**Background**

A marine survey contractor maps harbours and cable routes from small boats that have no crane. It needs a torpedo-shaped autonomous underwater vehicle that two people can launch by hand. It will build 25 a year for its own crews.

**Goals**

- Survey for 8 hours at 3 knots, down to 200 m, with a mean draw of 235 W for everything aboard.
- Steer up, down and sideways at that speed, and draw no steering power while a course is held.
- Float up by itself when power or control fails.
- Let a crew change the battery and the recorded data on deck in 15 minutes, and disarm the drive from outside.
- Hold an antenna at least 200 mm above the hull.

**Constraints**

- Mass in air: 70 kg.
- Lifting points at bow and stern, each good for 2,000 N upward.
- Fits a case of 2.8 x 0.3 x 0.6 m inside, fully assembled. Nothing may reach more than 30 mm beyond the hull's sides or keel, even while steering.
- The antenna's support takes 200 N from a hand at its top; the vehicle takes shocks of 5 g in transport.
- Carries two side-scan arrays, each 686 x 94 x 23 mm, one looking out to each side; a velocity log of 108 mm diameter with an inertial unit of 118 mm on top, 204 mm high together; and a camera of 70 mm diameter. Log and camera look down.
- Salt water, rinsed after use.
- Pieces made to drawing, without bought units: at most 15,000 euros a vehicle.
- The maker has a general machine shop and assembly hall, and regular suppliers for castings, composites, mouldings, printed plastics, sheet metal, rubber, electronics and subsea instruments.

# The design

**What the sea and the crew ask**

1. *Load cases.* At 200 m the pressure is 1,025 x 9.81 x 200 = 2.0 MPa. Eight hours at 235 W take 1,880 Wh. At 1.54 m/s, a frontal area of 0.051 m² and a drag coefficient of 0.3 give 19 N, or 29 W of useful thrust. A battery of about 19 kg pushes with 930 N at 5 g.

**A hull that lets the water in**

2. *Flooded, not dry.* A dry round hull, 238 mm across and 1,857 mm long, displaces 83 litres. It would have to weigh 85 kg to dive, which the mass target forbids. So the hull floods, only small housings are sealed, and the skin can be 4 mm thick with large hatches.

3. *The payload sets the section.* Each array with its carrier's floor takes 29 mm of the width. The battery takes 132 mm, and 24 mm a side remains for foam and leads: 238 mm in all. The height is 264 mm, so that the 204 mm instrument stack has foam above it.

4. *One moulded section.* A carbon lay-up would be lighter, but costs moulds and hand work on every hatch. A constant section in phenolic laminate gives the hull and all three hatches by routing, which serves the cost aim. Nose and tail curve both ways; at 25 a year they are printed in ASA without tooling.

**Keeping electronics and cells alive at 200 m**

5. *Main housing.* Stock 6061-T6 tube, 177.8 mm outside and 168.3 mm inside, holds power board, computer and sonar processor. The wall is thinnest at the seal bores, 3.65 mm: 2.0 x 88.9 / 3.65 = 49 MPa. Windenburg and Trilling's formula puts buckling near 9 MPa. The 14 mm caps see 1.24 x 2.0 x (85/14)² = 91 MPa at the middle, and about twice that beside a hole. A fan carries the heat to the wet caps.

6. *Battery in oil.* A round dry housing of that tube would leave 1 mm a side between the arrays, with no room for leads. A dry PVC box would see about 0.5 x 2.0 x (113/9.53)² = 140 MPa in its walls. Filled with oil and fitted with a bladder, the same box carries almost no pressure. Eight 237 Wh bricks would last 8.07 h when new, with nothing left for cold or ageing. I allow a fifth for ageing and a tenth of the rest for cold: 1,880 / (0.8 x 0.9) = 2,611 Wh. Eight 333 Wh bricks give 2,664 Wh at 29.6 V. At 1.5 kg each they hold 222 Wh/kg, which takes dearer pouch cells of about 250 Wh/kg.

**Steering without fins**

7. *The duct steers.* Fins limited to 30 mm beyond the hull's side could stand 67 mm out from the tail. A pair with 100 mm chord gives 2 x 0.067 x 0.1 x 1,215 Pa = 16 N at a lift coefficient of one. A swinging duct, 238 mm across and 104 mm long, gives 30 N on the same basis, and turns the thrust too. It swings 15° each way in pitch and yaw. Its rear edge then reaches 21 mm beyond the side and 8 mm below the keel.

8. *Gimbal.* A PPSU ring pivots between two aluminium arms, and the thruster's acetal body pivots inside the ring. The ring's outside is a ball of 79 mm radius about the crossing of the axes, so the gap to the fairing stays small at every angle.

9. *Screw actuators.* The ring is 23.5 mm thick, too thin for a gearmotor on the pivot. Each axis therefore has a linear actuator ahead of it, on a lever that runs from 30 to 53 mm.
   - Need: 30 N at 94 mm is 2.8 N m.
   - Motor and screw: 0.28 N m on a 2 mm lead, at 42% efficiency, gives 370 N. On the shortest lever that is 10.9 N m before seal friction; I rate it at 10.
   - Speed: 560 rpm is 18.7 mm/s, or 20°/s on the longest lever.
   - Structure: at the current limit (0.45 N m) the force is 590 N. The 5 mm titanium pins then bend at 590 x 4.1 / 12.3 = 200 MPa.
   - Holding: the screw's lead angle of 5° is below a friction angle of about 7°, so it holds without current or a brake.

10. *Propulsion.* With 170 mm pitch and 30% slip the propeller turns at about 780 rpm. At 50% efficiency it needs 58 W, or 0.7 N m. The motor with its 4:1 gearhead is rated at 3 N m. Two ball bearings carry the shaft, in oil held slightly above sea pressure.

**Floating level, and coming back**

11. *Foam and trim.* Rigid closed-cell PVC foam of 200 kg/m³ fills the free room in 22 blocks. About 31 litres lift 31 x (1.025 - 0.2) = 26 kg. Thirteen steel discs and eight shims on four studs set the last of it. I plan for about 0.5 kg of lift.

**Where hands take hold**

12. *Handles.* Both are milled from aluminium. The tail handle bolts into a metal bar inside the hull; the nose handle stands on a plate that is screwed to another inside the cap. With 2,000 N on the nose handle, each leg sees 46.5 N m, or 29 MPa. The same load bends the nose joint with 2,000 x 0.217 = 434 N m; spread over ten M5 screws by height, the top one carries about 620 N.

13. *Fixed mast.* The case allows 600 mm of height, so a folding joint isn't needed. The stem is printed on its side, so that the beads run along it. A hand's 200 N bends it with 46.5 N m just above the flare at its foot, about 13 MPa.

**Power, cables and the stop**

14. Backing out the magnet key in the port hatch's well opens the main switch from outside. The wet leads plug into the sealed housings with wet-mate connectors. Cables are laid at a bend radius of 3.4 diameters, and those to the gimbal have slack for its swing. Separate hoses feed oil to the thruster and both actuators. Zinc anodes protect the metal housings and the tail arms.

**Making 25 a year**

- Laminate: routed or sawn; ledges and backings follow the hull's inner curve and are bonded in.
- ASA: printed; nose, tail, mast, duct and propeller are also sanded and painted.
- Aluminium: turned for round seals, milled for handles, arms and levers, laser-cut for plates, sawn for rails.
- Foam: routed slabs, sawn strips and blocks.
- Bought: sensors, cells, motors, gearheads, bearings, seals, connectors, compensator.

**Assembly and service**

1. Bond ledges, sills and backings into the open hull.
2. Build frames, rails, tray and main housing as one chassis; slide it in from the nose until it meets the sills.
3. Slide the navigation deck in from the tail; fit arrays and mast.
4. Screw in the tail unit; add fairing, duct and propeller, then the nose.
5. Trim, fit battery and data module, close the hatches, arm last.

For a battery change: four hatch screws, one connector and two long bolts. The data module has two thumb screws and one plug.

**Check against the brief**

The model still has the 4 mm laminate skin; the carbon skin and the other weight savings called for below aren't in it yet.

- 200 m: to be tested. The metal has margin, about 2 x 91 = 182 MPa beside a cap's hole against 240 MPa at yield; the foam crushes at about 300 m, so long stays at 200 m are near its limit. The cells see the full pressure too, and their maker must release them for it.
- 8 hours: to be tested, with an aged battery in cold water. 2,664 x 0.8 x 0.9 / 235 = 8.16 h. Both allowances are mine, and have to be checked against the cells' cold and ageing data; a battery that has lost more than a fifth is replaced.
- Steering at 3 knots: met on torque, 10 against 2.8 N m on the shortest lever. Whether 30 N turns this finless hull, and keeps it on course without constant correction, isn't shown and has to be worked out before release.
- No holding power: to be tested under vibration, as the screw's angles leave only about 2°.
- Floats up: to be tested in a tank. Half a litre of leakage uses up the lift, hence the leak probes. So does a 1.6% squeeze of the foam, to be worked out from its data at 2.0 MPa, or water 0.6% less dense, so the trim must be set for each site.
- 15-minute change: to be tested.
- Disarming from outside: met; two turns of the key open the main switch, and with it both of the power board's high-side switches, without software.
- Antenna height: met; its exposed part stands 224 to 244 mm above the hull.
- Mass: missed. I estimate 78 kg, too heavy for the two people who launch it; what floats this payload also weighs. The skin's 5 litres of laminate weigh 7 kg; before release it must change to a carbon lay-up half as thick, about 4 kg, at the price of moulds and of insulating it from the aluminium. Thicker patches have to be worked out for its sunk screws, whose countersinks are 2.2 mm deep, and 2.9 mm at the keel screw, and under the tail handle, whose flats take 1 mm of the skin. A weight list has to show where the other 5 kg come out.
- 2,000 N at each handle: to be tested, because the load passes through printed nose and tail pieces.
- Case: met, 2,461 x 238 x 508 mm.
- Reach beyond the hull: met, 21 mm at full swing and 25 mm at the hard stops, 2° further.
- 200 N on the mast: to be tested, chiefly the threads and bonds in printed plastic.
- 5 g: to be tested. The chock's two M4 screws see 930 / 2 / 8.8 = 53 MPa.
- Payload: met on overall sizes; all units have their places. The arrays are drawn as a T with a bevelled lower edge, which the buyer has yet to confirm. The log's beams pass the belly's rim by under 0.2 mm, so that opening must be widened for their spread.
- Salt water: to be tested. The steel trim discs stand on aluminium rails and deck without anodes; these must be added, or the discs insulated.
- Cost: not costed; the made pieces must be priced before release. The shared hull section, printed ends and stock tube serve it; the carbon skin works against it, so its moulds and hand work belong in the sum.

design.py (build123d, millimetres) builds the pieces and their assembly, and ends with product, the parts list, where each made piece names the folder of its shop programs. Its other words: bodies: what moves as one, the first standing still; joins: how the copies of a body hold; joints: a tree, each at 0 in the pose drawn; loops: pins that close a linkage; couples: gears, screws, belts and cables; cables: drawn only; order: each copy with the way it comes from, and how far; show: about six seconds of the product at work; yearly: how many are made in a year; spec: the ratings, loads, sizes and flows of such a product; drives: what moves each axis; balances: it walks, flies, swims or balances; unit: two parts of one bought reducer or screw. Part 1 of 5:

FILE: design.py
"""Autonomous underwater vehicle: a flooded hull with a gimballed, ducted thruster.

x runs aft from the nose seam, y to starboard, z up. Heights count from the hull's axis.
"""

import math
from functools import cache
from typing import NamedTuple

from build123d import *


# ---------------------------------------------------------------- sizes: the skin

HULL_R, FLANK, WALL, HULL_L = 119, 13, 4, 1857  # two half rounds, FLANK above and below the axis
INNER_R, AXIS_Z = HULL_R - WALL, HULL_R + FLANK
GAP, SLIDE_FIT = 1, 0.3  # round a hatch; round what slides into the hull
SEAM_EDGE, SEAM_ANGLES = 12, (0, 36, -36, 72, -72, 108, -108, 144, -144)  # from the top
BELLY_ANGLES = (144, -144)

TOP_FROM, TOP_TO, TOP_HALF, TOP_LOW, HATCH_CORNER = 134, 849, 88, 91, 15
TOP_SLOTS, TOP_SLOT_W, TOP_SLOT_FROM = (362, 610), 7, 77
FINGER_HOLES, FINGER_D = (448, 538), 22
TOP_VENT, MID_VENTS, AFT_VENT, NOSE_VENT, VENT_D = 157, (955, 1238), 1537, -33, 8
SIDE_FROM, SIDE_TO, SIDE_LOW, SIDE_HIGH = 1344, 1788, -58, 102
SIDE_X, SIDE_SCREW_PITCH = (SIDE_FROM + SIDE_TO) / 2, 154
WINDOW_X, WINDOW_L, WINDOW_H, WINDOW_CORNER = 1489, 80, 46, 4
LEDGE_T, LEDGE_SPAN, LEDGE_SCREW = 10, 16, 4  # thickness; degrees across; degrees from its middle to the screws
TOP_LEDGE_ANGLE, SIDE_LEDGE_ANGLE, LOW_LEDGE_ANGLE, TONGUE_ANGLE = 48, 42, 112, 108

SONAR_X, SONAR_L, SONAR_LOW, SONAR_HIGH, SONAR_CORNER, SONAR_GAP = 437, 794, -69, 26, 4, 0.5
ARRAY_L, ARRAY_STEM, ARRAY_STEP = 686, 198, -18
TAB_PITCH, TAB_L, TAB_TOP, TAB_SCREWS = 300, 100, 46, (-32, 0, 32)
PANEL_SEAMS, SCRIBE_D, SCRIBE_DEPTH = ((515, 86, 69), (620, 116, 128)), 3.175, 0.4  # over and under the sonar: length, first and last angle from the top
CARRIER_BACK, ARRAY_BACK = 90, 96

INSERT_X, INSERT_L, INSERT_HALF, INSERT_CORNER = 1488, 160, 76, 25
INSERT_SCREW_X, INSERT_SCREW_ANGLE, INSERT_EDGE_X = 67, 153, 38
CAMERA_X, CAMERA_PORT = 735, 78
PUCK_XS, PUCK_PORT = (1646, 1751), 56
DRAINS, DRAIN_D = ((259, 0), (1804, 40), (1804, -40)), 22

NOSE_TIP, NOSE_ROUND, NOSE_LAP, SPIGOT_BORE_R = -162, 108, 24, 103
NOSE_SEAT, NOSE_PAD = -149, 11  # the handle plate's seat; the wall behind it
PLATE_T, PLATE_HALF, PLATE_HIGH, PLATE_SHOULDER, PLATE_CORNER = 9.53, 80, 44, 34, 8
PLATE_SCREWS = [(y, z) for y in (-29, 29) for z in (-30, 30)]
GRIP_FRONT, GRIP_BAR, GRIP_T, GRIP_CORNER, GRIP_ROUND = -215, 20, 24, 28, 6
BACKING_T, BACKING_W, BACKING_H = 9.53, 84, 82

ARCH_X, ARCH_W, ARCH_ROUND, ARCH_SEAT = 1793, 24, 6, 131
ARCH_TOP, ARCH_OUT_R, ARCH_UNDER, ARCH_IN_R = 203, 118, 181, 97
ARCH_HALF, ARCH_TOE, ARCH_TOE_SLOPE, ARCH_BOLT = 122, 138, 28, 106
MODEM_X, MODEM_D, MODEM_TOP, MODEM_SCREW_X, MODEM_SCREW_ANGLE = 1624, 47, 170, 30, 11

FOOT_FROM, FOOT_TO, FOOT_HALF, FOOT_T, FOOT_CORNER = 821, 913, 32, 5, 8
FOOT_X, FOOT_SCREW_X, FOOT_SCREW_ANGLE = (FOOT_FROM + FOOT_TO) / 2, 32, 11
STEM_FOOT, STEM_TOP = (832, 908, 137), (864, 958, 285)  # leading edge, trailing edge, height
STEM_T, STEM_FLARE, MAST_SEAT = 26, 2.5, 136
MAST_BORE, MAST_CABLE_X, STEM_SCREW_XS, PLUG_PASS = 13, 851, (874, 890), 24  # the last: a hole that lets a cable's plug through
HEAD_ROWS = [(315, 868, 1002, 44), (338, 869, 1043, 62), (346, 867, 1052, 68), (356, 874, 1040, 64)]  # height, front, rear, width
STROBE_X, STROBE_D, STROBE_TOP = 882, 17, 366
HEAD_BOSS_FRONT, HEAD_BOSS_Z, HEAD_BOSS_D = 859, 341, 12
RADOME_FROM, RADOME_TO, RADOME_W, RADOME_TOP = 894, 1016, 54, 376

FAIRING_FROM, TAPER_FROM, FAIRING_TO = HULL_L + GAP, 1940, 2114
TAPER_R, TAPER_ANGLE, MOUTH_R, MOUTH_BORE_R = 207, 20, 82, 80
FAIRING_SCREW_X, FAIRING_SCREW_Z, FAIRING_DRAIN_X, FAIRING_HOLE_D = 1986, 13, 1899, 12

# Duct and propeller: stations from the gimbal's centre
GIMBAL_X, SWING = 2100, 15
RING_SCREWS, RING_SCREW_AT = 8, 26
DUCT_FRONT, DUCT_BACK, DUCT_R, DUCT_BACK_R, THROAT_R, DUCT_NOSE = 42, 146, 119, 106, 101, 4
VANES, VANE_FRONT, VANE_CHORD, VANE_T, VANE_SKEW = 7, 59, 32, 6, 8
HUB_FRONT, HUB_BACK, HUB_R, HUB_BACK_R = 55, 95, 43, 39
PROP_FRONT, PROP_R, PROP_HUB_R, PROP_TIP_R, PROP_HUB_L = 97, 99, 38, 13, 49
BLADES, BLADE_PITCH, BLADE_AT = 3, 170, 17
BLADE_ROWS = [(20, 32, 7), (40, 40, 6), (60, 44, 4.5), (80, 40, 3.5), (102, 26, 2.5)]  # radius, chord, thickness

# ---------------------------------------------------------------- sizes: inside the hull, all of them

SHEET, BEND_R, PLATE_THIN = 3.04, 4, 4.76
TOP_LEDGE_L, SIDE_LEDGE_L, SILL_L, PAD_HALF, TONGUE_L, TONGUE_X = 690, 436, 60, 16, 130, 100
MAST_BACKING_L, MAST_BACKING_HALF, MAST_BACKING_T = 84, 38, 15
BAR_FROM, BAR_TO, BAR_W, BAR_T = 1670, 1916, 25.4, 12
MODEM_SEAT, MODEM_MOUNT_LOW, MODEM_MOUNT_L, MODEM_MOUNT_W = 114, 104, 76, 62

# The chassis slides in from the nose as one: frames, rails, tray and main housing.
BOW_FRAME_X, BOW_FRAME_T, FRAME_T, FRAME_RECESS, FRAME_WINDOW = 26, 12.7, 19.05, 5, 150
HOUSING_FROM, HOUSING_L, HOUSING_Z = 881, 440, -10
MID_FRAME_X, AFT_FRAME_X = HOUSING_FROM + FRAME_RECESS - FRAME_T, HOUSING_FROM + HOUSING_L - FRAME_RECESS + FRAME_T  # their outer faces
FRAME_SCREW_IN, LEAD_IN = 7, 1
SILL_PITCH = SIDE_X - AFT_FRAME_X - SILL_L / 2  # the chassis stops against the first sill of each side
FRAME_SCREW_XS = (MID_FRAME_X + FRAME_SCREW_IN, AFT_FRAME_X - FRAME_SCREW_IN)
TIE_RODS, TIE_ROD_L = [(s * y, z) for s in (-1, 1) for y, z in ((66, 62), (78, -70))], 490
RAIL_W, RAIL_T, RAIL_FROM = 19.05, 12.7, BOW_FRAME_X + BOW_FRAME_T
RAIL_L, KEEL_RAIL_Y = MID_FRAME_X - RAIL_FROM, 46
TRAY_FROM, TRAY_TO, TRAY_LOW, TRAY_W, TRAY_H, TRAY_SCREW_XS = 140, 790, -98, 144, 32, (190, 416, 642)
TRAY_TOP = TRAY_LOW + SHEET
# Trim: discs and shims on two studs ahead of the battery and two behind the side hatches, drawn as stacked for sea water.
TRIM_D, TRIM_BORE, TRIM_T, SHIM_T, TRIM_STUD_L, TRIM_FORE_X, TRIM_AFT_X, TRIM_AFT_Y = 50, 7, 9.53, 1.52, 75, 114, 1608, 53
TRIM_STACKS = ((2, 2), (4, 2), (3, 2), (4, 2))  # discs and shims: fore to port and to starboard, aft likewise
CAMERA_D, CAMERA_LOW, CAMERA_HIGH, CAMERA_FLANGE, CAMERA_SCREW_X = 70, -121, -12, 5, 32
POST_L, SHELF_L, SHELF_W = 100, 80, 108
SHELF_Z = TRAY_TOP + CAMERA_FLANGE + POST_L
STORE_L, STORE_W, STORE_H, STORE_EAR = 76, 68, 54, 5

BATTERY_X, BOX_L, BOX_W, BOX_H, BOX_T = 416, 500, 132, 132, 9.53
LID_T, LID_EAR, BOLT_X, BOLT_L, GASKET_T, GASKET_SQUEEZE = 7.94, 25, 263, 160, 1.5, 0.25
FLOOR_BEVEL, CHOCK_L, CHOCK_W, CHOCK_H, CHOCK_BEVEL, CHOCK_PLAY = 5, 25, 120, 22, (6, 12), 0.5
LID_Z = BOX_T + BOX_H + GASKET_T - GASKET_SQUEEZE  # above the tray
BRICKS, BRICK_L, BRICK_W, BRICK_H, BRICK_GAP, FILLER_GAP = 8, 54, 110, 106, 0.5, 4
BLADDER_D, BLADDER_L, OIL_PORT, OIL_PORT_Z = 84, 38, 16, 60
MONITOR_X, MONITOR_L, MONITOR_W, MONITOR_STANDOFF, ROPE_Y = 60, 200, 60, 10, 40

# Main housing: stock tube 7 x 3/16 inch, proved at 30 bar. Seal bores H8, O-rings squeezed by a fifth.
TUBE_D, TUBE_BORE, SEAL_BORE, SEAL_DEPTH = 177.8, 168.3, 170.5, 24
CAP_FLANGE, CAP_SPIGOT, CAP_T, CAP_CUP, CAP_GROOVES = 8, 20, 14, 150, (14, 22)
LEAK_PROBE_R = 80.5  # on the end of the aft cap's spigot, just above the tube's floor
PORTS, PORT_R, PORT_THREAD, PORT_PITCH = 8, 56, 11.11, 1.27  # 7/16-20 UNF, as on wet-mate bulkhead connectors
POWER_PORT, POWER_THREAD, POWER_PITCH = 1, 15.875, 1.411  # which of a cap's ports takes the power connector; 5/8-18 UNF
PLUG_AT, PLUG_END, POWER_PLUG_END = 10, 54, 60
RACK_L, RACK_W, RACK_NECK, RACK_TAB, RACK_SCREW_Y, DISC_T = 370, 136, 70, 34, 22, 9.53
BOARD_T, STANDOFF_L = 1.6, 15
FAN_X, FAN_W, FAN_T, FAN_PITCH, FAN_BORE = 100, 60, 15, 50, 57  # a 60 mm fan's frame
# The front cap's leads end in a plug, which meets its socket on the rack as the cap goes in.
LOOM_Z, LOOM_W, LOOM_H, LOOM_BACK, LOOM_FLANGE, LOOM_SCREW_Y = 16, 64, 22, 8, 4, 38  # LOOM_Z: above the housing's axis
LOOM_LOW, LOOM_HIGH, LOOM_T, LOOM_NOSE, GUIDE_PIN_D, GUIDE_PIN_L, GUIDE_PIN_Y = -29, 31, 19, (12, 36, 12), 4, 24, 25
POWER_X, POWER_L, POWER_W, POWER_HOLES = 110, 130, 124, (120, 114)  # x: forward of the aft cap's inner face
POWER_PLUGS = {"battery": (52, -42), "tail": (-40, -46), "bus": (-56, -16), "leak": (-56, 0), "switch": (-56, 14), "fan": (-56, 28), "computer": (56, 22), "sonar": (46, 55),
               **{name: (15 * k - 44, 55) for k, name in enumerate(("probe", "inertial", "modem", "fluorometer", "log", "altimeter"))}}
PLUG_H, POWER_PLUG_H = 7, 16
COMPUTER_X, PC104_L, PC104_W = 270, 95.89, 90.17
PC104_HOLES = ((5.08, 5.08), (5.08, 85.09), (90.81, 8.89), (90.81, 82.55))  # the PC/104 standard's, from the board's corner
PROCESSOR_X, PROCESSOR_HOLES = 220, (150, 100)

SADDLE_FROM, SADDLE_T, SADDLE_HALF, SADDLE_SCREW_X, DECK_LOW = 58, 38.1, 86, 88, -80
DECK_FROM, DECK_TO, DECK_W, DECK_TAIL_W = 1392, 1790, 156, 92
DECK_TOP = DECK_LOW + PLATE_THIN
DVL_D, DVL_LOW, DVL_HIGH, DVL_SCREW_R, DVL_FLANGE = 108, -110, -20, 65, 7.5
INS_D, INS_H, INS_FOOT, INS_SCREW, DOWEL_D, DOWEL_L = 118, 92, 8, 48, 4, 12
PUCK_D, PUCK_LOW, PUCK_HIGH, PUCK_SCREW_Y, SENSOR_FLANGE = 50, -123, -42, 34, 5

FOAM_T, RING_FOAM_T, RING_FOAMS, FOAM_GAP = 90, 85.4, 5, 0.5
BOW_FOAM_T, BOW_FOAM_HALF, TRIM_ROOM_TOP = 95, 85, -15
HATCH_FOAM_FROM, HATCH_FOAM_TO, CROWN_FOAM_FROM, CROWN_FOAM_TO, CROWN_HALF, CROWN_LOW = 180, 800, 1345, 1580, 58, 84
SPINE_FOAM_FROM, SPINE_FOAM_TO, SPINE_HALF, SPINE_LOW = 912, 1334, 42, 110.5
DOME_FOAM_R, DOME_FOAM_T, STERN_FOAM_R, STERN_FOAM_T, QUARTER_FOAM_T = 87, 55, INNER_R - 2, 95, 100
PLUG_ROOM, CAN_ROOM, FLANGE_ROOM = 40, 36, 30  # a bore for the controller's plug; how deep its can, and its flange, lie in the foam
FOAM_STUDS, FOAM_STUD_L = ((50, 50), (-72, -14)), 220
LID_FOAM_X, LID_FOAM_L, LID_FOAM_W, LID_FOAM_T = -31, 420, 108, 26
FLANK_FOAM_FROM, FLANK_FOAM_TO, FLANK_FOAM_H, FLANK_FOAM_T, FLANK_SLOT = 140, 690, 88, 19, (-22, 10)
SHOULDER_FOAM_FROM, SHOULDER_FOAM_TO, SHOULDER_IN, SHOULDER_OUT, SHOULDER_TOP = 136, 660, 69, (107, 97), 70
DECK_FOAM_FROM, DECK_FOAM_TO, DECK_FOAM_T = 1588, 1824, 36
CHEEK_FOAM_FROM, CHEEK_FOAM_TO, CHEEK_IN, CHEEK_LOW, CHEEK_HIGH = 1350, 1438, 86, (113, -28), (99, 70)
TAIL_FOAM_R, TAIL_FOAM_T, TAIL_FOAM_LOW, TAIL_FOAM_STEP, TAIL_FOAM_NOTCH, FOAM_CORNER = 110, 100, 77, (16, 95), 107, 10

# ---------------------------------------------------------------- sizes: the tail unit, all of them

BULKHEAD_X, BULKHEAD_T, WEB_T, RIM = 1835, 31.75, 13, 14
WEB_BACK = BULKHEAD_X + WEB_T
ARM_OUT, ARM_T, ARM_H, ARM_KNEE, ARM_ANKLE, ARM_TIP_R, ARM_TIP_T, ARM_SCREW_Z, ANODE_X, ANODE_T = 98, 12, 40, 1998, 2068, 10, 10, 11, 1915, 10
BOSS_FLOOR, SHAFT_PLAY, THREAD_PITCH, RELIEF_L, PIN_RELIEF = 4, 0.04, 1, 2.5, 2
CAN_Y, CAN_Z, CAN_D, CAN_WAIST, CAN_BORE, CAN_DEPTH, CAN_FLOOR, CAN_SCREW_R = -30, 40, 95, 87, 80, 92, 12, 43.8
CAN_LID_T, CAN_SPIGOT, CAN_PORT_R, CAN_WINDOW, CAN_RELIEF_R, CAN_ANODE_R = 10, 10, 19, 72, 26, 28
STACK_R, STACK_STANDOFF, DRIVE_PLATE, DRIVE_D, TAIL_BOARD_D, LEAD_NOTCH = 32, 20, 3, 46, 76, 9
TAIL_PLUGS = {"supply": (-22, 0), "drive": (24, 0), "pitch": (-3, 21), "yaw": (-3, -21), "leak": (-24, -14)}
OIL_Y, OIL_Z, OIL_D, OIL_L = -56, -48, 50, 90

# Gimbal and thruster: stations from the gimbal's centre, aft
RING_R, RING_FRONT, RING_BACK, RING_BORE_R, RING_LIP_R = 79, -14, 38, 55.5, 51.5
PIVOT_D, PIVOT_PLAY, BUSH_D, BUSH_L, BUSH_FLANGE = 8, 0.25, 10, 8, 1
PITCH_SEAT, PITCH_THREAD, PITCH_HEX, PITCH_HEAD = 64, 10, 12, 3  # the face under a pitch bush's flange; its pin has an M10 x 1 thread
YAW_SEAT, YAW_SHOULDER, YAW_THREAD_L = 47, 16, 12  # a yaw pin's shoulder bears on the floor of a pilot
BUSH_SEAT = YAW_SHOULDER - PIVOT_PLAY - BUSH_FLANGE  # from that floor to the face under the bush's flange
BODY_R, BODY_NOSE_R, BODY_BACK, DUCT_SCREW_R = 54, 37, 76, 32.5
FLANGE_R, FLANGE_T, FLANGE_SCREW_R, MOTOR_CASE_R, GEAR_CASE_R = 40, 8, 36, 32, 27
CASE_FRONT, MOTOR_CAP_T, MOTOR_SPIGOT, LEAD_R = RING_FRONT - FLANGE_T, 7, 9, 18.5
CAP_FRONT = CASE_FRONT - MOTOR_CAP_T
STATOR_D, STATOR_BORE, STATOR_FROM, STATOR_TO, ROTOR_D, ROTOR_FROM, ROTOR_TO, ROTOR_SEAT = 55, 32, -12, 18, 31, -9, 15, 12
WEB_FROM, GEAR_FROM, GEAR_TO, GEAR_D, GEAR_SCREW_R, GEAR_RATIO = 22, 30, 62, 40, 15.5, 4
CASE_BACK, RETAINER_BACK, RETAINER_SCREW_R, COLLAR_L = 86, 90, 23.5, 5
SHAFT_R, SHAFT_FROM, SHAFT_END, DRIVE_PIN_AT, DRIVE_PIN_D, DRIVE_PIN_L = 6, 46, 125, 103, 4, 28
PROP_SEAT, WASHER_T = SHAFT_END - PROP_FRONT, 1.6
PRESS, JOURNAL_PRESS, BUSH_PRESS = 0.01, 0.005, 0.04  # tight by so much on the diameter: a bearing's seat (M6), its journal (k5), a bush
SUN_BORE, CARRIER_BORE, FLAT_DEPTH, LIP_SEAL = 6, 10, 1, (12, 22, 7)
B608, B6901 = (8, 22, 7, 12.5), (12, 24, 6, 15.8)  # bore, outside, width, inner ring
BEARING_AT = (GEAR_TO + 0.2, GEAR_TO + 0.2 + B6901[2] + COLLAR_L)

# Steering: both rods are pinned LEVER off the axis and LEVER_AHEAD in front of the gimbal's centre
LEVER, LEVER_AHEAD, LINK_L, EYE_T, EYE_D, PIN_D = 44, 38, 190, 8, 14, 5
YOKE_T, YOKE_IN, YOKE_OUT, YOKE_ENDS, YOKE_SCREW_R, YOKE_SCREWS = 6.35, 56, 77, (-20, 63), 68.5, (-12, 27, 56)  # degrees from the keel
YOKE_FRONT, LUG_W, YAW_ARM_T, HORN_T, HORN_W, HORN_LEG, HORN_CORNER = RING_FRONT - YOKE_T, 19.05, 12.7, 16, 12, 17, 7
PIN_SHOULDER, PIN_THREAD_L, END_PLAY = 16, 7, 0.1
PIN_SEAT = EYE_T / 2 + END_PLAY
PIN_PILOT = PIN_SHOULDER - 2 * PIN_SEAT  # the shoulder, not the thread, takes a pin's bending
# The actuator: stations from its rear pin
TUBE_R, ACT_THREAD, ACT_LAND, ACT_BORE, ACT_FACE, CHAMBER_D, BANJO_AT, BANJO_SEAT, BANJO_X = 16, 28, 29, 26, 9, 18, 16, 12, 5.5
GEARMOTOR_D, GEARMOTOR_FROM, GEARMOTOR_TO, GEARMOTOR_SCREW_R, PILOT_D, PILOT_L = 22, 25, 80, 7.5, 10, 2.5
JOINT_AT, JOINT_FLANGE, JOINT_LAND, JOINT_L, BLOCK_NOSE = 82.5, 4, 5.5, 12.5, 100
SCREW_D, SCREW_LEAD, SCREW_COLLAR, ROD_IN, ROD_OUT = 8, 2, 2, 10.8, 14.8  # Tr8 x 2; the rod's way to its stops, 17 degrees
STOP_BORE, STOP_D, STOP_T = 15, 24, 2.5  # the rod stops on a washer that stands still, before its nut meets the screw's collar
LOCK_NUT_D, LOCK_NUT_T, LOCK_PITCH = 12, 4, 0.75
NUT_AT = BLOCK_NOSE + STOP_T + ROD_IN
NUT_FLANGE, NUT_THREAD, ROD_D, ROD_HEAD_D, ROD_HEAD_L, ROD_END_L, GUIDE_D, GLAND_L = 2, 12, 12, 19, 16, 16, 20, 11
ROD_END_SHANK, ROD_END_THREAD, ROD_VENT, OIL_WAY_W, OIL_WAY_R = 33, 20, 13.5, 4, (6, 12)
GLAND_AT = NUT_AT + NUT_FLANGE + ROD_HEAD_L + ROD_OUT

# ---------------------------------------------------------------- holes and shared outlines

PITCH = {2: 0.4, 3: 0.5, 4: 0.7, 5: 0.8, 6: 1, 8: 1.25, 10: 1.5, 12: 1.75, 16: 2}  # ISO 261 coarse
CLEAR = {2: 2.4, 3: 3.4, 4: 4.5, 5: 5.5, 6: 6.6, 8: 9}  # ISO 273 medium
COUNTERBORE = {3: 6.5, 4: 8, 5: 10, 6: 11, 8: 15}  # DIN 974
POINT = 0.18  # height of a 140 degree drill point, over its diameter
BASE = (Align.CENTER, Align.CENTER, Align.MIN)
HANG = (Align.CENTER, Align.CENTER, Align.MAX)


class Holes(NamedTuple):
    """Like holes. Each spot lies on the face where the hole starts, or where a head bears, with +Z pointing out."""

    spots: list
    d: float
    depth: float
    pitch: float = 0
    blind: bool = False
    sink: float = 0
    counter: tuple = ()  # diameter, and height above the spot
    reamed: bool = False

    @property
    def drill_d(self):
        return round(self.d - self.pitch + 0.001, 1) if self.pitch else self.d

    @property
    def drill_depth(self):
        return self.depth + 2 * self.pitch * self.blind


def clear(spots, m, depth, sunk=False, counter=0):
    return Holes(spots, CLEAR[m], depth, sink=round(2.24 * m, 2) * sunk, counter=(COUNTERBORE[m], counter) if counter else ())


def tapped(spots, m, depth, blind=True, pitch=0):
    return Holes(spots, m, depth, pitch or PITCH[m], blind)


def turned(points):
    """The half section through (radius, z) corners; a third number bends the way to that corner to this radius."""
    with BuildSketch(Plane.XZ) as half:
        with BuildLine():
            for a, b in zip(points, [*points[1:], points[0]]):
                if len(b) > 2:
                    RadiusArc(a[:2], b[:2], b[2])
                elif math.dist(a[:2], b) > 1e-6:
                    Line(a[:2], b)
        make_face()
    return half.sketch


def drill(table):
    """Takes the holes of a table out of the piece that is being built."""
    for h in table:
        r, top = h.d / 2, max(h.sink, h.counter[0] if h.counter else 0, h.d) / 2
        mouth = [(top, h.counter[1] if h.counter else 0.3), (top, 0), (r, r - top if h.sink else 0)]
        foot = [(h.drill_d / 2, -h.depth), (h.drill_d / 2, -h.drill_depth), (0, -h.drill_depth - POINT * h.drill_d)] if h.blind else [(0, -h.depth)]
        with BuildPart(mode=Mode.PRIVATE) as bit:
            revolve(turned([(0, mouth[0][1]), *mouth, (r, -h.depth), *foot]), Axis.Z)
        with Locations(*h.spots):
            add(bit.part, rotation=(0, 0, 37), mode=Mode.SUBTRACT)


AFT, FORE, STARBOARD, PORT, DOWN = Rot(0, 90, 0), Rot(0, -90, 0), Rot(-90, 0, 0), Rot(90, 0, 0), Rot(180, 0, 0)  # turn +Z that way


def on_skin(x, angle, r=HULL_R):
    """A place on the hull's section, so many degrees from the top toward starboard, with +Z pointing out."""
    return Pos(x, 0, math.copysign(FLANK, 90 - abs(angle))) * Rot(-angle, 0, 0) * Pos(0, 0, r)


def on_circle(r, count, z, first=0, way=Rot()):
    return [Rot(0, 0, first + 360 * k / count) * Pos(r, 0, z) * way for k in range(count)]


def lowered(spots, by):
    return [s * Pos(0, 0, -by) for s in spots]


def hexagon(flats, z):
    with BuildSketch(Plane.XY.offset(z)) as s:
        RegularPolygon(flats / 2, 6, major_radius=False)
    return s.sketch


def section(r, x=0, flank=FLANK):
    """The hull's section at that radius."""
    with BuildSketch(Plane.YZ.offset(x)) as s:
        SlotOverall(2 * (r + flank), 2 * r, rotation=90)
    return s.sketch


def shell_section(x=0):
    with BuildSketch(Plane.YZ.offset(x)) as s:
        SlotOverall(2 * AXIS_Z, 2 * HULL_R, rotation=90)
        offset(amount=-WALL, mode=Mode.SUBTRACT)
    return s.sketch


def top_opening(inset=0):
    """The top hatch in plan, notched round the mast's foot."""
    with BuildSketch() as s:
        with Locations(((TOP_FROM + TOP_TO) / 2, 0)):
            RectangleRounded(TOP_TO - TOP_FROM, 2 * TOP_HALF, HATCH_CORNER)
        with Locations((FOOT_X, 0)):
            Rectangle(FOOT_TO - FOOT_FROM + 4 * GAP, 2 * FOOT_HALF + 4 * GAP, mode=Mode.SUBTRACT)
        fillet([v for v in s.vertices() if abs(v.Y) < TOP_HALF / 2], FOOT_CORNER)
        if inset:
            offset(amount=-inset)
    return s.sketch


def side_opening(inset=0):
    with BuildSketch(Plane.XZ) as s:
        with Locations((0, (SIDE_LOW + SIDE_HIGH) / 2)):
            RectangleRounded(SIDE_TO - SIDE_FROM - 2 * inset, SIDE_HIGH - SIDE_LOW - 2 * inset, HATCH_CORNER - inset)
    return s.sketch


def sonar_opening(inset=0):
    with BuildSketch(Plane.XZ) as s:
        with Locations((0, (SONAR_LOW + SONAR_HIGH) / 2)):
            Rectangle(SONAR_L, SONAR_HIGH - SONAR_LOW)
        with Locations((0, SONAR_HIGH)), GridLocations(TAB_PITCH, 0, 2, 1):
            Rectangle(TAB_L, 2 * (TAB_TOP - SONAR_HIGH))
        fillet(s.vertices(), SONAR_CORNER)
        if inset:
            offset(amount=-inset)
    return s.sketch


def array_outline(grow=0, over=0):
    """The sonar's T: a long receiver over a short projector. over: run it out past the carrier's edges."""
    top, low = SONAR_HIGH - SONAR_GAP + over, SONAR_LOW + SONAR_GAP - over
    with BuildSketch(Plane.XZ) as s:
        with Locations((0, top)):
            Rectangle(ARRAY_L + 2 * grow, top - ARRAY_STEP + grow, align=(Align.CENTER, Align.MAX))
            Rectangle(ARRAY_STEM + 2 * grow, top - low, align=(Align.CENTER, Align.MAX))
        if over:
            with Locations((0, SONAR_HIGH)), GridLocations(TAB_PITCH, 0, 2, 1):
                Rectangle(TAB_L + 2 * SONAR_GAP, over, align=(Align.CENTER, Align.MIN), mode=Mode.SUBTRACT)
        fillet(s.vertices(), SONAR_CORNER)
    return s.sketch


def plate_outline(x=0, grow=0):
    """The diamond that carries the nose handle."""
    quarter = [(PLATE_SHOULDER, PLATE_HIGH), (PLATE_HALF, GRIP_T / 2 + 3)]
    half = quarter + [(y, -z) for y, z in quarter[::-1]]
    with BuildSketch(Plane.YZ.offset(x)) as s:
        Polygon(*(half + [(-y, -z) for y, z in half])[::-1], align=None)
        fillet(s.vertices(), PLATE_CORNER)
        if grow:
            offset(amount=grow)
    return s.sketch


def foil(z, front, rear, width, inset=0, tail=0.2):
    """A section of the mast: round in front, with straight flanks to a smaller round behind."""
    nose_r, tail_r, full = width / 2 - inset, width * tail - inset, front + width * 0.8
    lean = math.asin((nose_r - tail_r) / (rear - width * tail - full))
    shoulder = (full + nose_r * math.sin(lean), nose_r * math.cos(lean))
    heel = (rear - width * tail + tail_r * math.sin(lean), tail_r * math.cos(lean))
    with BuildSketch(Plane.XY.offset(z)) as s:
        with BuildLine():
            way = (math.cos(lean), -math.sin(lean))
            Spline((front + inset, 0), shoulder, tangents=((0, 1), way))
            Line(shoulder, heel)
            TangentArc(heel, (rear - inset, 0), tangent=way)
            mirror(about=Plane.XZ)
        make_face()
    return s.sketch


def wing(plane, chord, thick):
    """A blade's section, its blunter edge toward -X."""
    with BuildSketch(plane) as s:
        with BuildLine():
            Spline((chord / 2, 0.5), (-chord / 6, thick / 2), (-chord / 2, 0), tangents=((-1, thick / chord), (0, -1)))
            mirror(about=Plane.XZ)
            Line((chord / 2, -0.5), (chord / 2, 0.5))
        make_face()
    return s.sketch


# ---------------------------------------------------------------- hull, hatches and what stands on them

NOSE_SPOTS = [on_skin(SEAM_EDGE, a) for a in SEAM_ANGLES]
KEEL_SPOT = on_skin(SEAM_EDGE, 180)
TAIL_SPOTS = [on_skin(HULL_L - SEAM_EDGE, a) for a in SEAM_ANGLES]
FRAME_SPOTS = [on_skin(x, a) for x in FRAME_SCREW_XS for a in BELLY_ANGLES]
SADDLE_SPOTS = [on_skin(INSERT_X + s * SADDLE_SCREW_X, a) for s in (-1, 1) for a in BELLY_ANGLES]
FOOT_SPOTS = [on_skin(FOOT_X + s * FOOT_SCREW_X, t * FOOT_SCREW_ANGLE) for s in (-1, 1) for t in (-1, 1)]
MODEM_SPOTS = [on_skin(MODEM_X + s * MODEM_SCREW_X, t * MODEM_SCREW_ANGLE) for s in (-1, 1) for t in (-1, 1)]
ARCH_SPOTS = [Pos(ARCH_X + s * ARCH_BOLT, 0, ARCH_SEAT) for s in (-1, 1)]
HULL_HOLES = [
    clear(NOSE_SPOTS + TAIL_SPOTS + FOOT_SPOTS + MODEM_SPOTS, 5, WALL + 1),
    clear(FRAME_SPOTS + SADDLE_SPOTS, 4, WALL + 1, sunk=True),
    clear([KEEL_SPOT], 5, WALL + 1, sunk=True),
    clear(ARCH_SPOTS[:1], 8, WALL + 1),
    Holes([on_skin(x, 0) for x in (*MID_VENTS, AFT_VENT)], VENT_D, WALL + 1),
    Holes([on_skin(MAST_CABLE_X, 0)], PLUG_PASS, WALL + 1),
]


def arch_seats():
    """Flats under the feet of the tail handle."""
    with BuildSketch(Plane.XY.offset(ARCH_SEAT)) as s:
        with Locations((ARCH_X, 0)), GridLocations(2 * ARCH_BOLT - 6, 0, 2, 1):
            Rectangle(42, 2 * ARCH_W)
    return s.sketch


def belly_openings():
    with BuildSketch() as s:
        with Locations((INSERT_X, 0)):
            RectangleRounded(INSERT_L, 2 * INSERT_HALF, INSERT_CORNER)
        with Locations((CAMERA_X, 0)):
            Circle(CAMERA_PORT / 2)
        with Locations(*[(x, 0) for x in PUCK_XS]):
            Circle(PUCK_PORT / 2)
        with Locations(*DRAINS):
            Circle(DRAIN_D / 2)
    return s.sketch


def seam_corners(side, length, first, last):
    """The way of the ball that scribes a panel's seam: out of the sonar's recess, along the hull and back."""
    return [on_skin(SONAR_X + end * length / 2, side * angle, HULL_R + SCRIBE_D / 2 - SCRIBE_DEPTH) for end, angle in ((-1, first), (-1, last), (1, last), (1, first))]


def panel_seam(side, length, first, last):  # the panels are one with the hull
    corners = seam_corners(side, length, first, last)
    with BuildPart(mode=Mode.PRIVATE) as groove:
        with BuildSketch(Plane(corners[1])) as half:
            with Locations((length / 2, 0)):
                SlotOverall(length + SCRIBE_D, SCRIBE_D)
            split(bisect_by=Plane.XZ)
        revolve(half.sketch, Axis(corners[1].position, (1, 0, 0)))
    with BuildPart(mode=Mode.PRIVATE) as ends:
        with BuildSketch(*(Plane(c * Rot(90, 0, 0)) for c in corners[::3])):
            Circle(SCRIBE_D / 2 - 0.05)
        revolve(axis=Axis(on_skin(0, last, 0).position, (side * (first - last), 0, 0)), revolution_arc=abs(last - first))
    return [groove.part, ends.part]


def make_hull():
    with BuildPart() as p:
        extrude(shell_section(), HULL_L)
        extrude(top_opening(), AXIS_Z + 1, dir=(0, 0, 1), mode=Mode.SUBTRACT)
        extrude(sonar_opening().moved(Pos(SONAR_X, 0, 0)), AXIS_Z, both=True, mode=Mode.SUBTRACT)
        extrude(side_opening().moved(Pos(SIDE_X, 0, 0)), AXIS_Z, both=True, mode=Mode.SUBTRACT)
        extrude(belly_openings(), -AXIS_Z - 1, mode=Mode.SUBTRACT)
        extrude(arch_seats(), WALL, mode=Mode.SUBTRACT)
        with Locations((MODEM_X, 0, 0)):
            Cylinder(MODEM_D / 2 + GAP / 2, AXIS_Z + 1, align=BASE, mode=Mode.SUBTRACT)
        for side in (-1, 1):
            for row in PANEL_SEAMS:
                for cut in panel_seam(side, *row):
                    add(cut, mode=Mode.SUBTRACT)
        drill(HULL_HOLES)
    return p.part


TOP_HATCH_HOLES = [Holes([on_skin(TOP_VENT, 0)], VENT_D, WALL + 1), Holes([on_skin(x, 0) for x in FINGER_HOLES], FINGER_D, WALL + 1)]
TOP_SPOTS = [on_skin(x, s * (TOP_LEDGE_ANGLE - LEDGE_SCREW - 1)) for x in TOP_SLOTS for s in (-1, 1)]


def top_hatch_plan():
    with BuildSketch() as s:
        add(top_opening(GAP))
        with Locations(*[(x, side * TOP_HALF) for x in TOP_SLOTS for side in (-1, 1)]):
            SlotOverall(2 * (TOP_HALF - TOP_SLOT_FROM + TOP_SLOT_W / 2), TOP_SLOT_W, rotation=90, mode=Mode.SUBTRACT)
    return s.sketch


def make_top_hatch():
    with BuildPart() as p:
        extrude(shell_section(), TOP_TO + 1)
        extrude(top_hatch_plan().moved(Pos(0, 0, TOP_LOW)), AXIS_Z, dir=(0, 0, 1), mode=Mode.INTERSECT)
        drill(TOP_HATCH_HOLES)
    return p.part


# Both side hatches are drawn as the port one; the starboard one is turned round.
SIDE_SPOTS = [on_skin(s * SIDE_SCREW_PITCH / 2, -SIDE_LEDGE_ANGLE - LEDGE_SCREW) for s in (-1, 1)]
SIDE_HATCH_HOLES = [clear(SIDE_SPOTS, 5, WALL + 1)]


def window_outline(grow=0):
    with BuildSketch(Plane.XZ) as s:
        with Locations((WINDOW_X - SIDE_X, 0)):
            RectangleRounded(WINDOW_L + 2 * grow, WINDOW_H + 2 * grow, WINDOW_CORNER + grow)
    return s.sketch


@cache
def make_starboard_hatch():
    with BuildPart() as p:
        extrude(shell_section(), SIDE_TO - SIDE_FROM, both=True)
        extrude(side_opening(GAP), AXIS_Z, dir=(0, -1, 0), mode=Mode.INTERSECT)
        drill(SIDE_HATCH_HOLES)
    return p.part


def make_port_hatch():
    with BuildPart() as p:
        add(make_starboard_hatch())
        extrude(window_outline(), AXIS_Z, dir=(0, -1, 0), mode=Mode.SUBTRACT)
    return p.part


NOSE_HOLES = [
    Holes(lowered([*NOSE_SPOTS, KEEL_SPOT], WALL + SLIDE_FIT), 6, INNER_R - SPIGOT_BORE_R + 1),  # for heat-set inserts
    clear([Pos(NOSE_SEAT, y, z) * FORE for y, z in PLATE_SCREWS], 6, NOSE_PAD + 1),
    Holes([on_skin(NOSE_VENT, 0), on_skin(NOSE_VENT, 180)], VENT_D, 2 * WALL),
]


def make_nose_cap():
    def dome(r, round_r):
        with BuildPart(mode=Mode.PRIVATE) as d:
            extrude(section(r, -GAP), NOSE_TIP + GAP + HULL_R - r)
            fillet(d.faces().sort_by(Axis.X)[0].edges(), round_r)
        return d.part

    with BuildPart() as room:
        add(dome(HULL_R - WALL - 1, NOSE_ROUND - WALL - 1))
        split(bisect_by=Plane.YZ.offset(NOSE_SEAT + NOSE_PAD))
        split(bisect_by=Plane.YZ.offset(-NOSE_LAP), keep=Keep.BOTTOM)
        loft([section(HULL_R - WALL - 1, -NOSE_LAP), section(SPIGOT_BORE_R, -NOSE_LAP / 3)])
        extrude(section(SPIGOT_BORE_R, -NOSE_LAP / 3), 2 * NOSE_LAP)
    with BuildPart() as p:
        add(dome(HULL_R, NOSE_ROUND))
        extrude(section(INNER_R - SLIDE_FIT, -GAP), NOSE_LAP + GAP)
        chamfer(p.faces().sort_by(Axis.X)[-1].edges(), 1)
        extrude(plate_outline(NOSE_SEAT), -NOSE_SEAT / 4, dir=(1, 0, 0))
        extrude(plate_outline(NOSE_SEAT, SLIDE_FIT), NOSE_LAP, dir=(-1, 0, 0), mode=Mode.SUBTRACT)
        add(room.part, mode=Mode.SUBTRACT)
        drill(NOSE_HOLES)
    return p.part


GRIP_LEG, GRIP_ROOT = PLATE_HALF - GRIP_BAR / 2 - 1, NOSE_SEAT - PLATE_T
PLATE_SPOTS = [Pos(-PLATE_T, y, z) * FORE for y, z in PLATE_SCREWS]
GRIP_SPOTS = [Pos(0, s * GRIP_LEG, 0) * AFT for s in (-1, 1)]
NOSE_PLATE_HOLES = [clear(PLATE_SPOTS, 6, PLATE_T, sunk=True), clear(GRIP_SPOTS, 8, PLATE_T, sunk=True)]
GRIP_HOLES = [tapped(GRIP_SPOTS, 8, 18)]
NOSE_BACKING_HOLES = [tapped([Pos(0, y, z) * FORE for y, z in PLATE_SCREWS], 6, BACKING_T, blind=False)]


def make_nose_plate():
    with BuildPart() as p:
        extrude(plate_outline(), PLATE_T, dir=(-1, 0, 0))
        drill(NOSE_PLATE_HOLES)
    return p.part


def make_nose_backing():
    with BuildPart() as p:
        with BuildSketch(Plane.YZ):
            RectangleRounded(BACKING_W, BACKING_H, PLATE_CORNER)
            Circle(BACKING_H / 4, mode=Mode.SUBTRACT)
        extrude(amount=BACKING_T)
        drill(NOSE_BACKING_HOLES)
    return p.part


def grip_plan():
    """The nose handle's loop; the legs end at x = 0."""
    reach, width = GRIP_ROOT - GRIP_FRONT, 2 * GRIP_LEG + GRIP_BAR
    with BuildSketch() as s:
        RectangleRounded(2 * reach, width, GRIP_CORNER)
        RectangleRounded(2 * (reach - GRIP_BAR), width - 2 * GRIP_BAR, GRIP_CORNER / 2, mode=Mode.SUBTRACT)
        split(bisect_by=Plane.YZ, keep=Keep.BOTTOM)
    return s.sketch


def make_nose_handle():
    with BuildPart() as p:
        extrude(grip_plan(), GRIP_T / 2, both=True)
        fillet([e for e in p.edges() if abs(e.center().Z) > 1 and e.center().X < -1], GRIP_ROUND)
        drill(GRIP_HOLES)
    return p.part


ARCH_BOLT_SEAT = 7
ARCH_HOLES = [clear([Pos(s * ARCH_BOLT, 0, ARCH_BOLT_SEAT) for s in (-1, 1)], 8, ARCH_BOLT_SEAT, counter=36)]


def arch_side(below=0):
    """The tail handle from the side; its feet stand on z = 0."""
    toe, rise = ARCH_TOE - ARCH_SEAT, ARCH_HALF * math.tan(math.radians(ARCH_TOE_SLOPE))
    with BuildSketch(Plane.XZ) as s:
        with Locations((0, ARCH_TOP - ARCH_SEAT - ARCH_OUT_R)):
            Circle(ARCH_OUT_R)
        Polygon((-ARCH_HALF, -ARCH_TOP), (ARCH_HALF, -ARCH_TOP), (ARCH_HALF, toe), (0, toe + rise), (-ARCH_HALF, toe), align=None)
        with Locations((0, ARCH_UNDER - ARCH_SEAT - ARCH_IN_R)):
            Circle(ARCH_IN_R, mode=Mode.SUBTRACT)
        split(bisect_by=Plane.XZ.offset(below), keep=Keep.BOTTOM)
        fillet([v for v in s.vertices() if v.Y > toe + 1 and abs(v.X) > 1], 2 * ARCH_ROUND)
        fillet([v for v in s.vertices() if abs(v.Y - toe) < 0.1], ARCH_ROUND + 1)
    return s.sketch


def make_tail_handle():
    with BuildPart() as p:
        extrude(arch_side(2 * ARCH_ROUND), ARCH_W / 2, both=True)
        fillet([e for e in p.edges() if abs(e.center().Y) > 1 and e.center().Z > 1 - 2 * ARCH_ROUND], ARCH_ROUND)
        split(bisect_by=Plane.XY)
        drill(ARCH_HOLES)
    return p.part


def fairing_section(x, inset=0):
    """The tail's taper: an arc that runs into a cone, while the flanks close up."""
    def drop(run):
        arc = min(run, TAPER_R * math.sin(math.radians(TAPER_ANGLE)))
        return TAPER_R - math.sqrt(TAPER_R**2 - arc**2) + (run - arc) * math.tan(math.radians(TAPER_ANGLE))

    share = drop(max(x - TAPER_FROM, 0)) / drop(FAIRING_TO - TAPER_FROM)
    return section(HULL_R + (MOUTH_R - HULL_R) * share - inset, x - FAIRING_FROM, FLANK + (0.5 - FLANK) * share)


FAIRING_SPOTS = [Pos(FAIRING_SCREW_X - FAIRING_FROM, s * (ARM_OUT + BOSS_FLOOR + SLIDE_FIT), t * FAIRING_SCREW_Z) * way for s, way in ((1, STARBOARD), (-1, PORT)) for t in (-1, 1)]
FAIRING_HOLES = [
    Holes(FAIRING_SPOTS, CLEAR[5], BOSS_FLOOR + 1, counter=(FAIRING_HOLE_D, 20)),
    clear([Pos(-FAIRING_FROM, 0, 0) * ARCH_SPOTS[1]], 8, WALL + 1),
    Holes([on_skin(FAIRING_DRAIN_X - FAIRING_FROM, 180)], FAIRING_HOLE_D, WALL + 1),
]


def make_tail_fairing():
    stations = [TAPER_FROM + (FAIRING_TO - TAPER_FROM) * k / 12 for k in range(13)]
    with BuildPart() as room:
        extrude(fairing_section(FAIRING_FROM, WALL), TAPER_FROM - FAIRING_FROM)
        loft([fairing_section(x, WALL) for x in stations])
        with Locations(*lowered(FAIRING_SPOTS, BOSS_FLOOR)):
            Cylinder(FAIRING_HOLE_D / 2 + 3, HULL_R - ARM_OUT, align=BASE, mode=Mode.SUBTRACT)
    with BuildPart() as p:
        extrude(fairing_section(FAIRING_FROM), TAPER_FROM - FAIRING_FROM)
        loft([fairing_section(x) for x in stations])
        add(room.part, mode=Mode.SUBTRACT)
        with Locations(AFT):
            Cylinder(MOUTH_BORE_R, HULL_L, align=BASE, mode=Mode.SUBTRACT)
        extrude(arch_seats().moved(Pos(-FAIRING_FROM, 0, 0)), WALL, mode=Mode.SUBTRACT)
        drill(FAIRING_HOLES)
    return p.part


# The carrier and its array are drawn on the port flank.
TAB_Z = (SONAR_HIGH + TAB_TOP) / 2
TAB_XS = [s * TAB_PITCH / 2 + x for s in (-1, 1) for x in TAB_SCREWS]
TAB_SEAT = 108
TAB_SPOTS = [Pos(x, -TAB_SEAT, TAB_Z) * PORT for x in TAB_XS]
ARRAY_SPOTS = [Pos(x, -CARRIER_BACK, 4) * STARBOARD for x in (-310, -105, 105, 310)] + [Pos(x, -CARRIER_BACK, -36) * STARBOARD for x in (-70, 70)]
ARRAY_LEAD, ARRAY_LEAD_D, ARRAY_STUB = Pos(0, -CARRIER_BACK, -10) * STARBOARD, 20, 15
CARRIER_HOLES = [
    clear(TAB_SPOTS, 4, TAB_SEAT - CARRIER_BACK, counter=HULL_R - TAB_SEAT),
    clear(ARRAY_SPOTS, 4, ARRAY_BACK - CARRIER_BACK),
    Holes([ARRAY_LEAD], PLUG_PASS, ARRAY_BACK - CARRIER_BACK),
]


def make_sonar_carrier():
    with BuildPart() as p:
        extrude(section(HULL_R), SONAR_L, both=True)
        extrude(sonar_opening(SONAR_GAP).moved(Pos(0, -CARRIER_BACK, 0)), HULL_R, dir=(0, -1, 0), mode=Mode.INTERSECT)
        extrude(array_outline(SONAR_GAP, 3 * SONAR_CORNER).moved(Pos(0, -ARRAY_BACK, 0)), HULL_R, dir=(0, -1, 0), mode=Mode.SUBTRACT)
        drill(CARRIER_HOLES)
    return p.part


ARRAY_HOLES = [tapped(lowered(ARRAY_SPOTS, ARRAY_BACK - CARRIER_BACK), 4, 10)]


def make_sonar_array():
    low = math.sqrt(HULL_R**2 - (SONAR_LOW + FLANK) ** 2)
    with BuildPart() as p:
        with BuildSketch(Plane.YZ):
            Polygon((0, SONAR_LOW), (0, SONAR_HIGH), (-HULL_R, SONAR_HIGH), (-HULL_R, ARRAY_STEP), (-low, SONAR_LOW), align=None)
        extrude(amount=ARRAY_L, both=True)
        extrude(array_outline().moved(Pos(0, -ARRAY_BACK, 0)), HULL_R, dir=(0, -1, 0), mode=Mode.INTERSECT)
        with Locations(*lowered([ARRAY_LEAD], ARRAY_BACK - CARRIER_BACK)):
            Cylinder(ARRAY_LEAD_D / 2, ARRAY_BACK - CARRIER_BACK + ARRAY_STUB, align=BASE)
        drill(ARRAY_HOLES)
    return p.part


INSERT_SPOTS = [on_skin(s * INSERT_SCREW_X, t * INSERT_SCREW_ANGLE) for s in (-1, 1) for t in (-1, 1)]
INSERT_EDGE_SPOTS = [on_skin(s * INSERT_EDGE_X, a) for s in (-1, 1) for a in BELLY_ANGLES]


def make_belly_insert():
    with BuildPart() as p:
        extrude(shell_section(), INSERT_L, both=True)
        with BuildSketch():
            RectangleRounded(INSERT_L - GAP, 2 * INSERT_HALF - GAP, INSERT_CORNER - GAP / 2)
            Circle(DVL_D / 2 + GAP, mode=Mode.SUBTRACT)
        extrude(amount=-AXIS_Z - 1, mode=Mode.INTERSECT)
        drill([clear(INSERT_SPOTS + INSERT_EDGE_SPOTS, 4, WALL + 1, sunk=True)])
    return p.part


def make_camera_bezel():
    with BuildPart() as p:
        extrude(shell_section(), CAMERA_PORT, both=True)
        with BuildSketch():
            Circle(CAMERA_PORT / 2 - 0.15)
            Circle(CAMERA_D / 2 - 6, mode=Mode.SUBTRACT)
        extrude(amount=-AXIS_Z - 1, mode=Mode.INTERSECT)
    return p.part


WELL_FLOOR, WELL_WALL, WELL_RIM, WELL_BOSS, PROBE_Y, PROBE_D = 70, 3, 7, 12, -90, 16
PROBE_SPOT = Pos(WINDOW_X - SIDE_X + WINDOW_L / 2 + WELL_BOSS, PROBE_Y, 0) * AFT
PROBE_SPOTS = [Pos(s * 19, 0, 0) for s in (-1, 1)]
SWITCH_SPOT, SWITCH_THREAD = Pos(WINDOW_X - SIDE_X - 28, -WELL_FLOOR - WELL_WALL, 0) * PORT, 10
WELL_HOLES = [Holes([PROBE_SPOT], PROBE_D + 0.6, WELL_BOSS + 1), Holes([SWITCH_SPOT], SWITCH_THREAD + 0.6, WELL_WALL + 1), Holes([PROBE_SPOT * s for s in PROBE_SPOTS], 5, 9, blind=True)]


def make_sensor_well():
    with BuildPart() as p:
        extrude(window_outline(WELL_WALL).moved(Pos(0, -WELL_FLOOR, 0)), HULL_R, dir=(0, -1, 0))
        extrude(window_outline(WELL_RIM).moved(Pos(0, WELL_RIM - INNER_R, 0)), HULL_R, dir=(0, -1, 0))
        with Locations(PROBE_SPOT):
            Box(WINDOW_H + 2 * WELL_WALL, 2 * (-PROBE_Y - WELL_FLOOR), WELL_BOSS + WINDOW_CORNER, align=HANG)
        extrude(section(INNER_R), SIDE_X, both=True, mode=Mode.INTERSECT)
        extrude(window_outline().moved(Pos(0, -WELL_FLOOR - WELL_WALL, 0)), HULL_R, dir=(0, -1, 0), mode=Mode.SUBTRACT)
        drill(WELL_HOLES)
    return p.part


# The mast's pieces have their origin on the hull's axis, under the middle of the foot.
TENON, TENON_INSET, BOND = 10, 2.5, 0.15
MAST_SHIFT = Pos(-FOOT_X, 0, 0)

MAST_SPOTS = [MAST_SHIFT * s * Pos(0, 0, FOOT_T) for s in FOOT_SPOTS]
STEM_SPOTS = [Pos(x - FOOT_X, 0, AXIS_Z) * DOWN for x in STEM_SCREW_XS]
FOOT_HOLES = [clear(MAST_SPOTS, 5, FOOT_T + 1), clear(STEM_SPOTS, 6, MAST_SEAT - AXIS_Z, sunk=True), Holes([Pos(MAST_CABLE_X - FOOT_X, 0, MAST_SEAT)], MAST_BORE + 5, FOOT_T)]  # the stem's bore keeps the lead off the metal
STEM_HOLES = [tapped(lowered(STEM_SPOTS, MAST_SEAT - AXIS_Z), 6, 28)]


def stem_section(z, inset=0):
    share = (z - STEM_FOOT[2]) / (STEM_TOP[2] - STEM_FOOT[2])
    front, rear = (a + (b - a) * share - FOOT_X for a, b in zip(STEM_FOOT[:2], STEM_TOP))
    return foil(z, front, rear, STEM_T, inset)


def head_section(row, inset=0):
    z, front, rear, width = row
    return foil(z, front - FOOT_X, rear - FOOT_X, width, inset, tail=0.2 + 0.2 * (width - STEM_T) / (HEAD_ROWS[2][3] - STEM_T))


def foot_plan():
    with BuildSketch() as s:
        RectangleRounded(FOOT_TO - FOOT_FROM, 2 * FOOT_HALF, FOOT_CORNER)
    return s.sketch


def make_mast_foot():
    with BuildPart() as p:
        extrude(section(HULL_R + FOOT_T), FOOT_TO - FOOT_FROM, both=True)
        extrude(section(HULL_R), FOOT_TO - FOOT_FROM, both=True, mode=Mode.SUBTRACT)
        extrude(foot_plan(), MAST_SEAT, mode=Mode.INTERSECT)
        drill(FOOT_HOLES)
    return p.part


def make_mast_stem():
    low, high = MAST_SEAT, STEM_TOP[2]
    with BuildPart() as p:
        flare = [stem_section(low + rise * STEM_FLARE, -out * STEM_FLARE) for rise, out in ((0.5, 1), (1.5, 0.25), (3, 0))]
        loft([flare[0].moved(Pos(0, 0, -STEM_FLARE / 2)), *flare, stem_section(high)], ruled=True)
        extrude(stem_section(high, TENON_INSET), TENON, dir=(0, 0, 1))
        with BuildSketch(Plane.XY.offset(low)):
            with Locations((MAST_CABLE_X - FOOT_X, 0)):
                Circle(MAST_BORE / 2)
        with BuildSketch(Plane.XY.offset(high + TENON)):
            with Locations((MAST_CABLE_X - FOOT_X + STEM_TOP[0] - STEM_FOOT[0] + TENON, 0)):
                Circle(MAST_BORE / 2)
        loft(mode=Mode.SUBTRACT)
        drill([Holes(h.spots, h.drill_d, h.drill_depth, blind=True) for h in STEM_HOLES])  # printed at the core's size, for the tap
    return p.part


def make_mast_head():
    base, rim = STEM_TOP[2], HEAD_ROWS[-1][0]
    with BuildPart() as p:
        loft([stem_section(base), *map(head_section, HEAD_ROWS)], ruled=True)
        with Locations((STROBE_X - FOOT_X, 0, rim - TENON)):
            Cylinder(STROBE_D / 2, STROBE_TOP - rim + TENON, align=BASE)
        fillet(p.edges().sort_by(Axis.Z)[-1], STROBE_D / 2 - 1)
        with Locations(Pos(HEAD_BOSS_FRONT - FOOT_X, 0, HEAD_BOSS_Z) * AFT):
            Cylinder(HEAD_BOSS_D / 2, 1.5 * HEAD_BOSS_D, align=BASE)
        fillet([e for e in p.edges().filter_by(GeomType.CIRCLE) if abs(e.arc_center.X + FOOT_X - HEAD_BOSS_FRONT) < 0.01], HEAD_BOSS_D / 3)
        extrude(stem_section(base, TENON_INSET - BOND), TENON + 1, dir=(0, 0, 1), mode=Mode.SUBTRACT)
        loft([stem_section(base, 2 * TENON_INSET - 0.5).moved(Pos(0, 0, TENON)), radome_outline(rim - TENON - 6, 6), radome_outline(rim, 6)], ruled=True, mode=Mode.SUBTRACT)
    return p.part


def radome_outline(z, inset=0):
    return foil(z, RADOME_FROM - FOOT_X, RADOME_TO - FOOT_X, RADOME_W, inset, tail=0.42)


# The lead is threaded up the stem by its small plug, which is mated before the antenna is bonded in.
ANTENNA_SPOT = Pos(RADOME_FROM + 14 - FOOT_X, 0, HEAD_ROWS[-1][0] - TENON) * DOWN
AERIAL_SOCKET, AERIAL_PLUG = (7, 8), (10, 16)  # diameter and length


def make_antenna():
    rim = HEAD_ROWS[-1][0]
    with BuildPart() as p:
        extrude(radome_outline(rim), RADOME_TOP - rim, dir=(0, 0, 1))
        fillet(p.faces().sort_by(Axis.Z)[-1].edges(), 4)
        extrude(radome_outline(rim, 6 + BOND), TENON, dir=(0, 0, -1))
        with Locations(ANTENNA_SPOT):
            Cylinder(AERIAL_SOCKET[0] / 2, AERIAL_SOCKET[1], align=BASE)
    return p.part


def make_antenna_plug():
    (bore, depth), (d, end) = AERIAL_SOCKET, AERIAL_PLUG
    return round_part([(bore / 2, GAP), (d / 2, GAP), (d / 2, end), (0, end), (0, depth), (bore / 2, depth)])


def make_modem():
    with BuildPart() as p:
        Cylinder(MODEM_D / 2, MODEM_TOP - MODEM_SEAT, align=BASE)
        fillet(p.edges().sort_by(Axis.Z)[-1], 3)
        Cylinder(7, MODEM_SEAT - MODEM_MOUNT_LOW + 14, align=HANG)
        drill(MODEM_HOLES)
    return p.part


# ---------------------------------------------------------------- duct and propeller: z runs aft from the gimbal's centre

def duct_ring():
    """The duct's foil: a round nose, a tapering back, and a straight throat round the blades."""
    nose = (DUCT_R - DUCT_NOSE - 1, DUCT_FRONT + DUCT_NOSE)
    with BuildSketch(Plane.XZ) as s:
        with BuildLine():
            lip = CenterArc(nose, DUCT_NOSE, 200, 150)
            Spline(lip @ 1, (DUCT_R - 1.5, DUCT_FRONT + 34), (DUCT_BACK_R, DUCT_BACK), tangents=(lip % 1, (-0.22, 1)))
            Polyline((DUCT_BACK_R, DUCT_BACK), (THROAT_R + 2, DUCT_BACK), (THROAT_R, DUCT_BACK - 14), (THROAT_R, PROP_FRONT))
            Spline((THROAT_R, PROP_FRONT), lip @ 0, tangents=((0, -1), lip % 0))
        make_face()
    return s.sketch


DUCT_SPOTS = on_circle(DUCT_SCREW_R, 4, BODY_BACK + 12, 45)


def make_duct():
    with BuildPart() as vane:
        plane = Plane(origin=(HUB_BACK_R - 1, 0, VANE_FRONT + VANE_CHORD / 2), x_dir=(0, -math.sin(math.radians(VANE_SKEW)), math.cos(math.radians(VANE_SKEW))), z_dir=(1, 0, 0))
        extrude(wing(plane, VANE_CHORD, VANE_T), DUCT_R - 9 - HUB_BACK_R, dir=(1, 0, 0))
    with BuildPart() as p:
        revolve(duct_ring(), Axis.Z)
        revolve(turned([(0, HUB_FRONT), (HUB_R, HUB_FRONT), (HUB_R, BODY_BACK - 8), (HUB_BACK_R, HUB_BACK), (0, HUB_BACK)]), Axis.Z)
        with PolarLocations(0, VANES):
            add(vane.part)
        revolve(turned([(0, HUB_FRONT), (BODY_NOSE_R + 1, HUB_FRONT), (BODY_NOSE_R + 0.2, HUB_FRONT + 1), (BODY_NOSE_R + 0.2, BODY_BACK), (GEAR_CASE_R + 0.3, BODY_BACK), (GEAR_CASE_R + 0.3, HUB_BACK), (0, HUB_BACK)]), Axis.Z, mode=Mode.SUBTRACT)
        drill([clear(DUCT_SPOTS, 4, HUB_BACK - BODY_BACK, counter=8)])
    return p.part
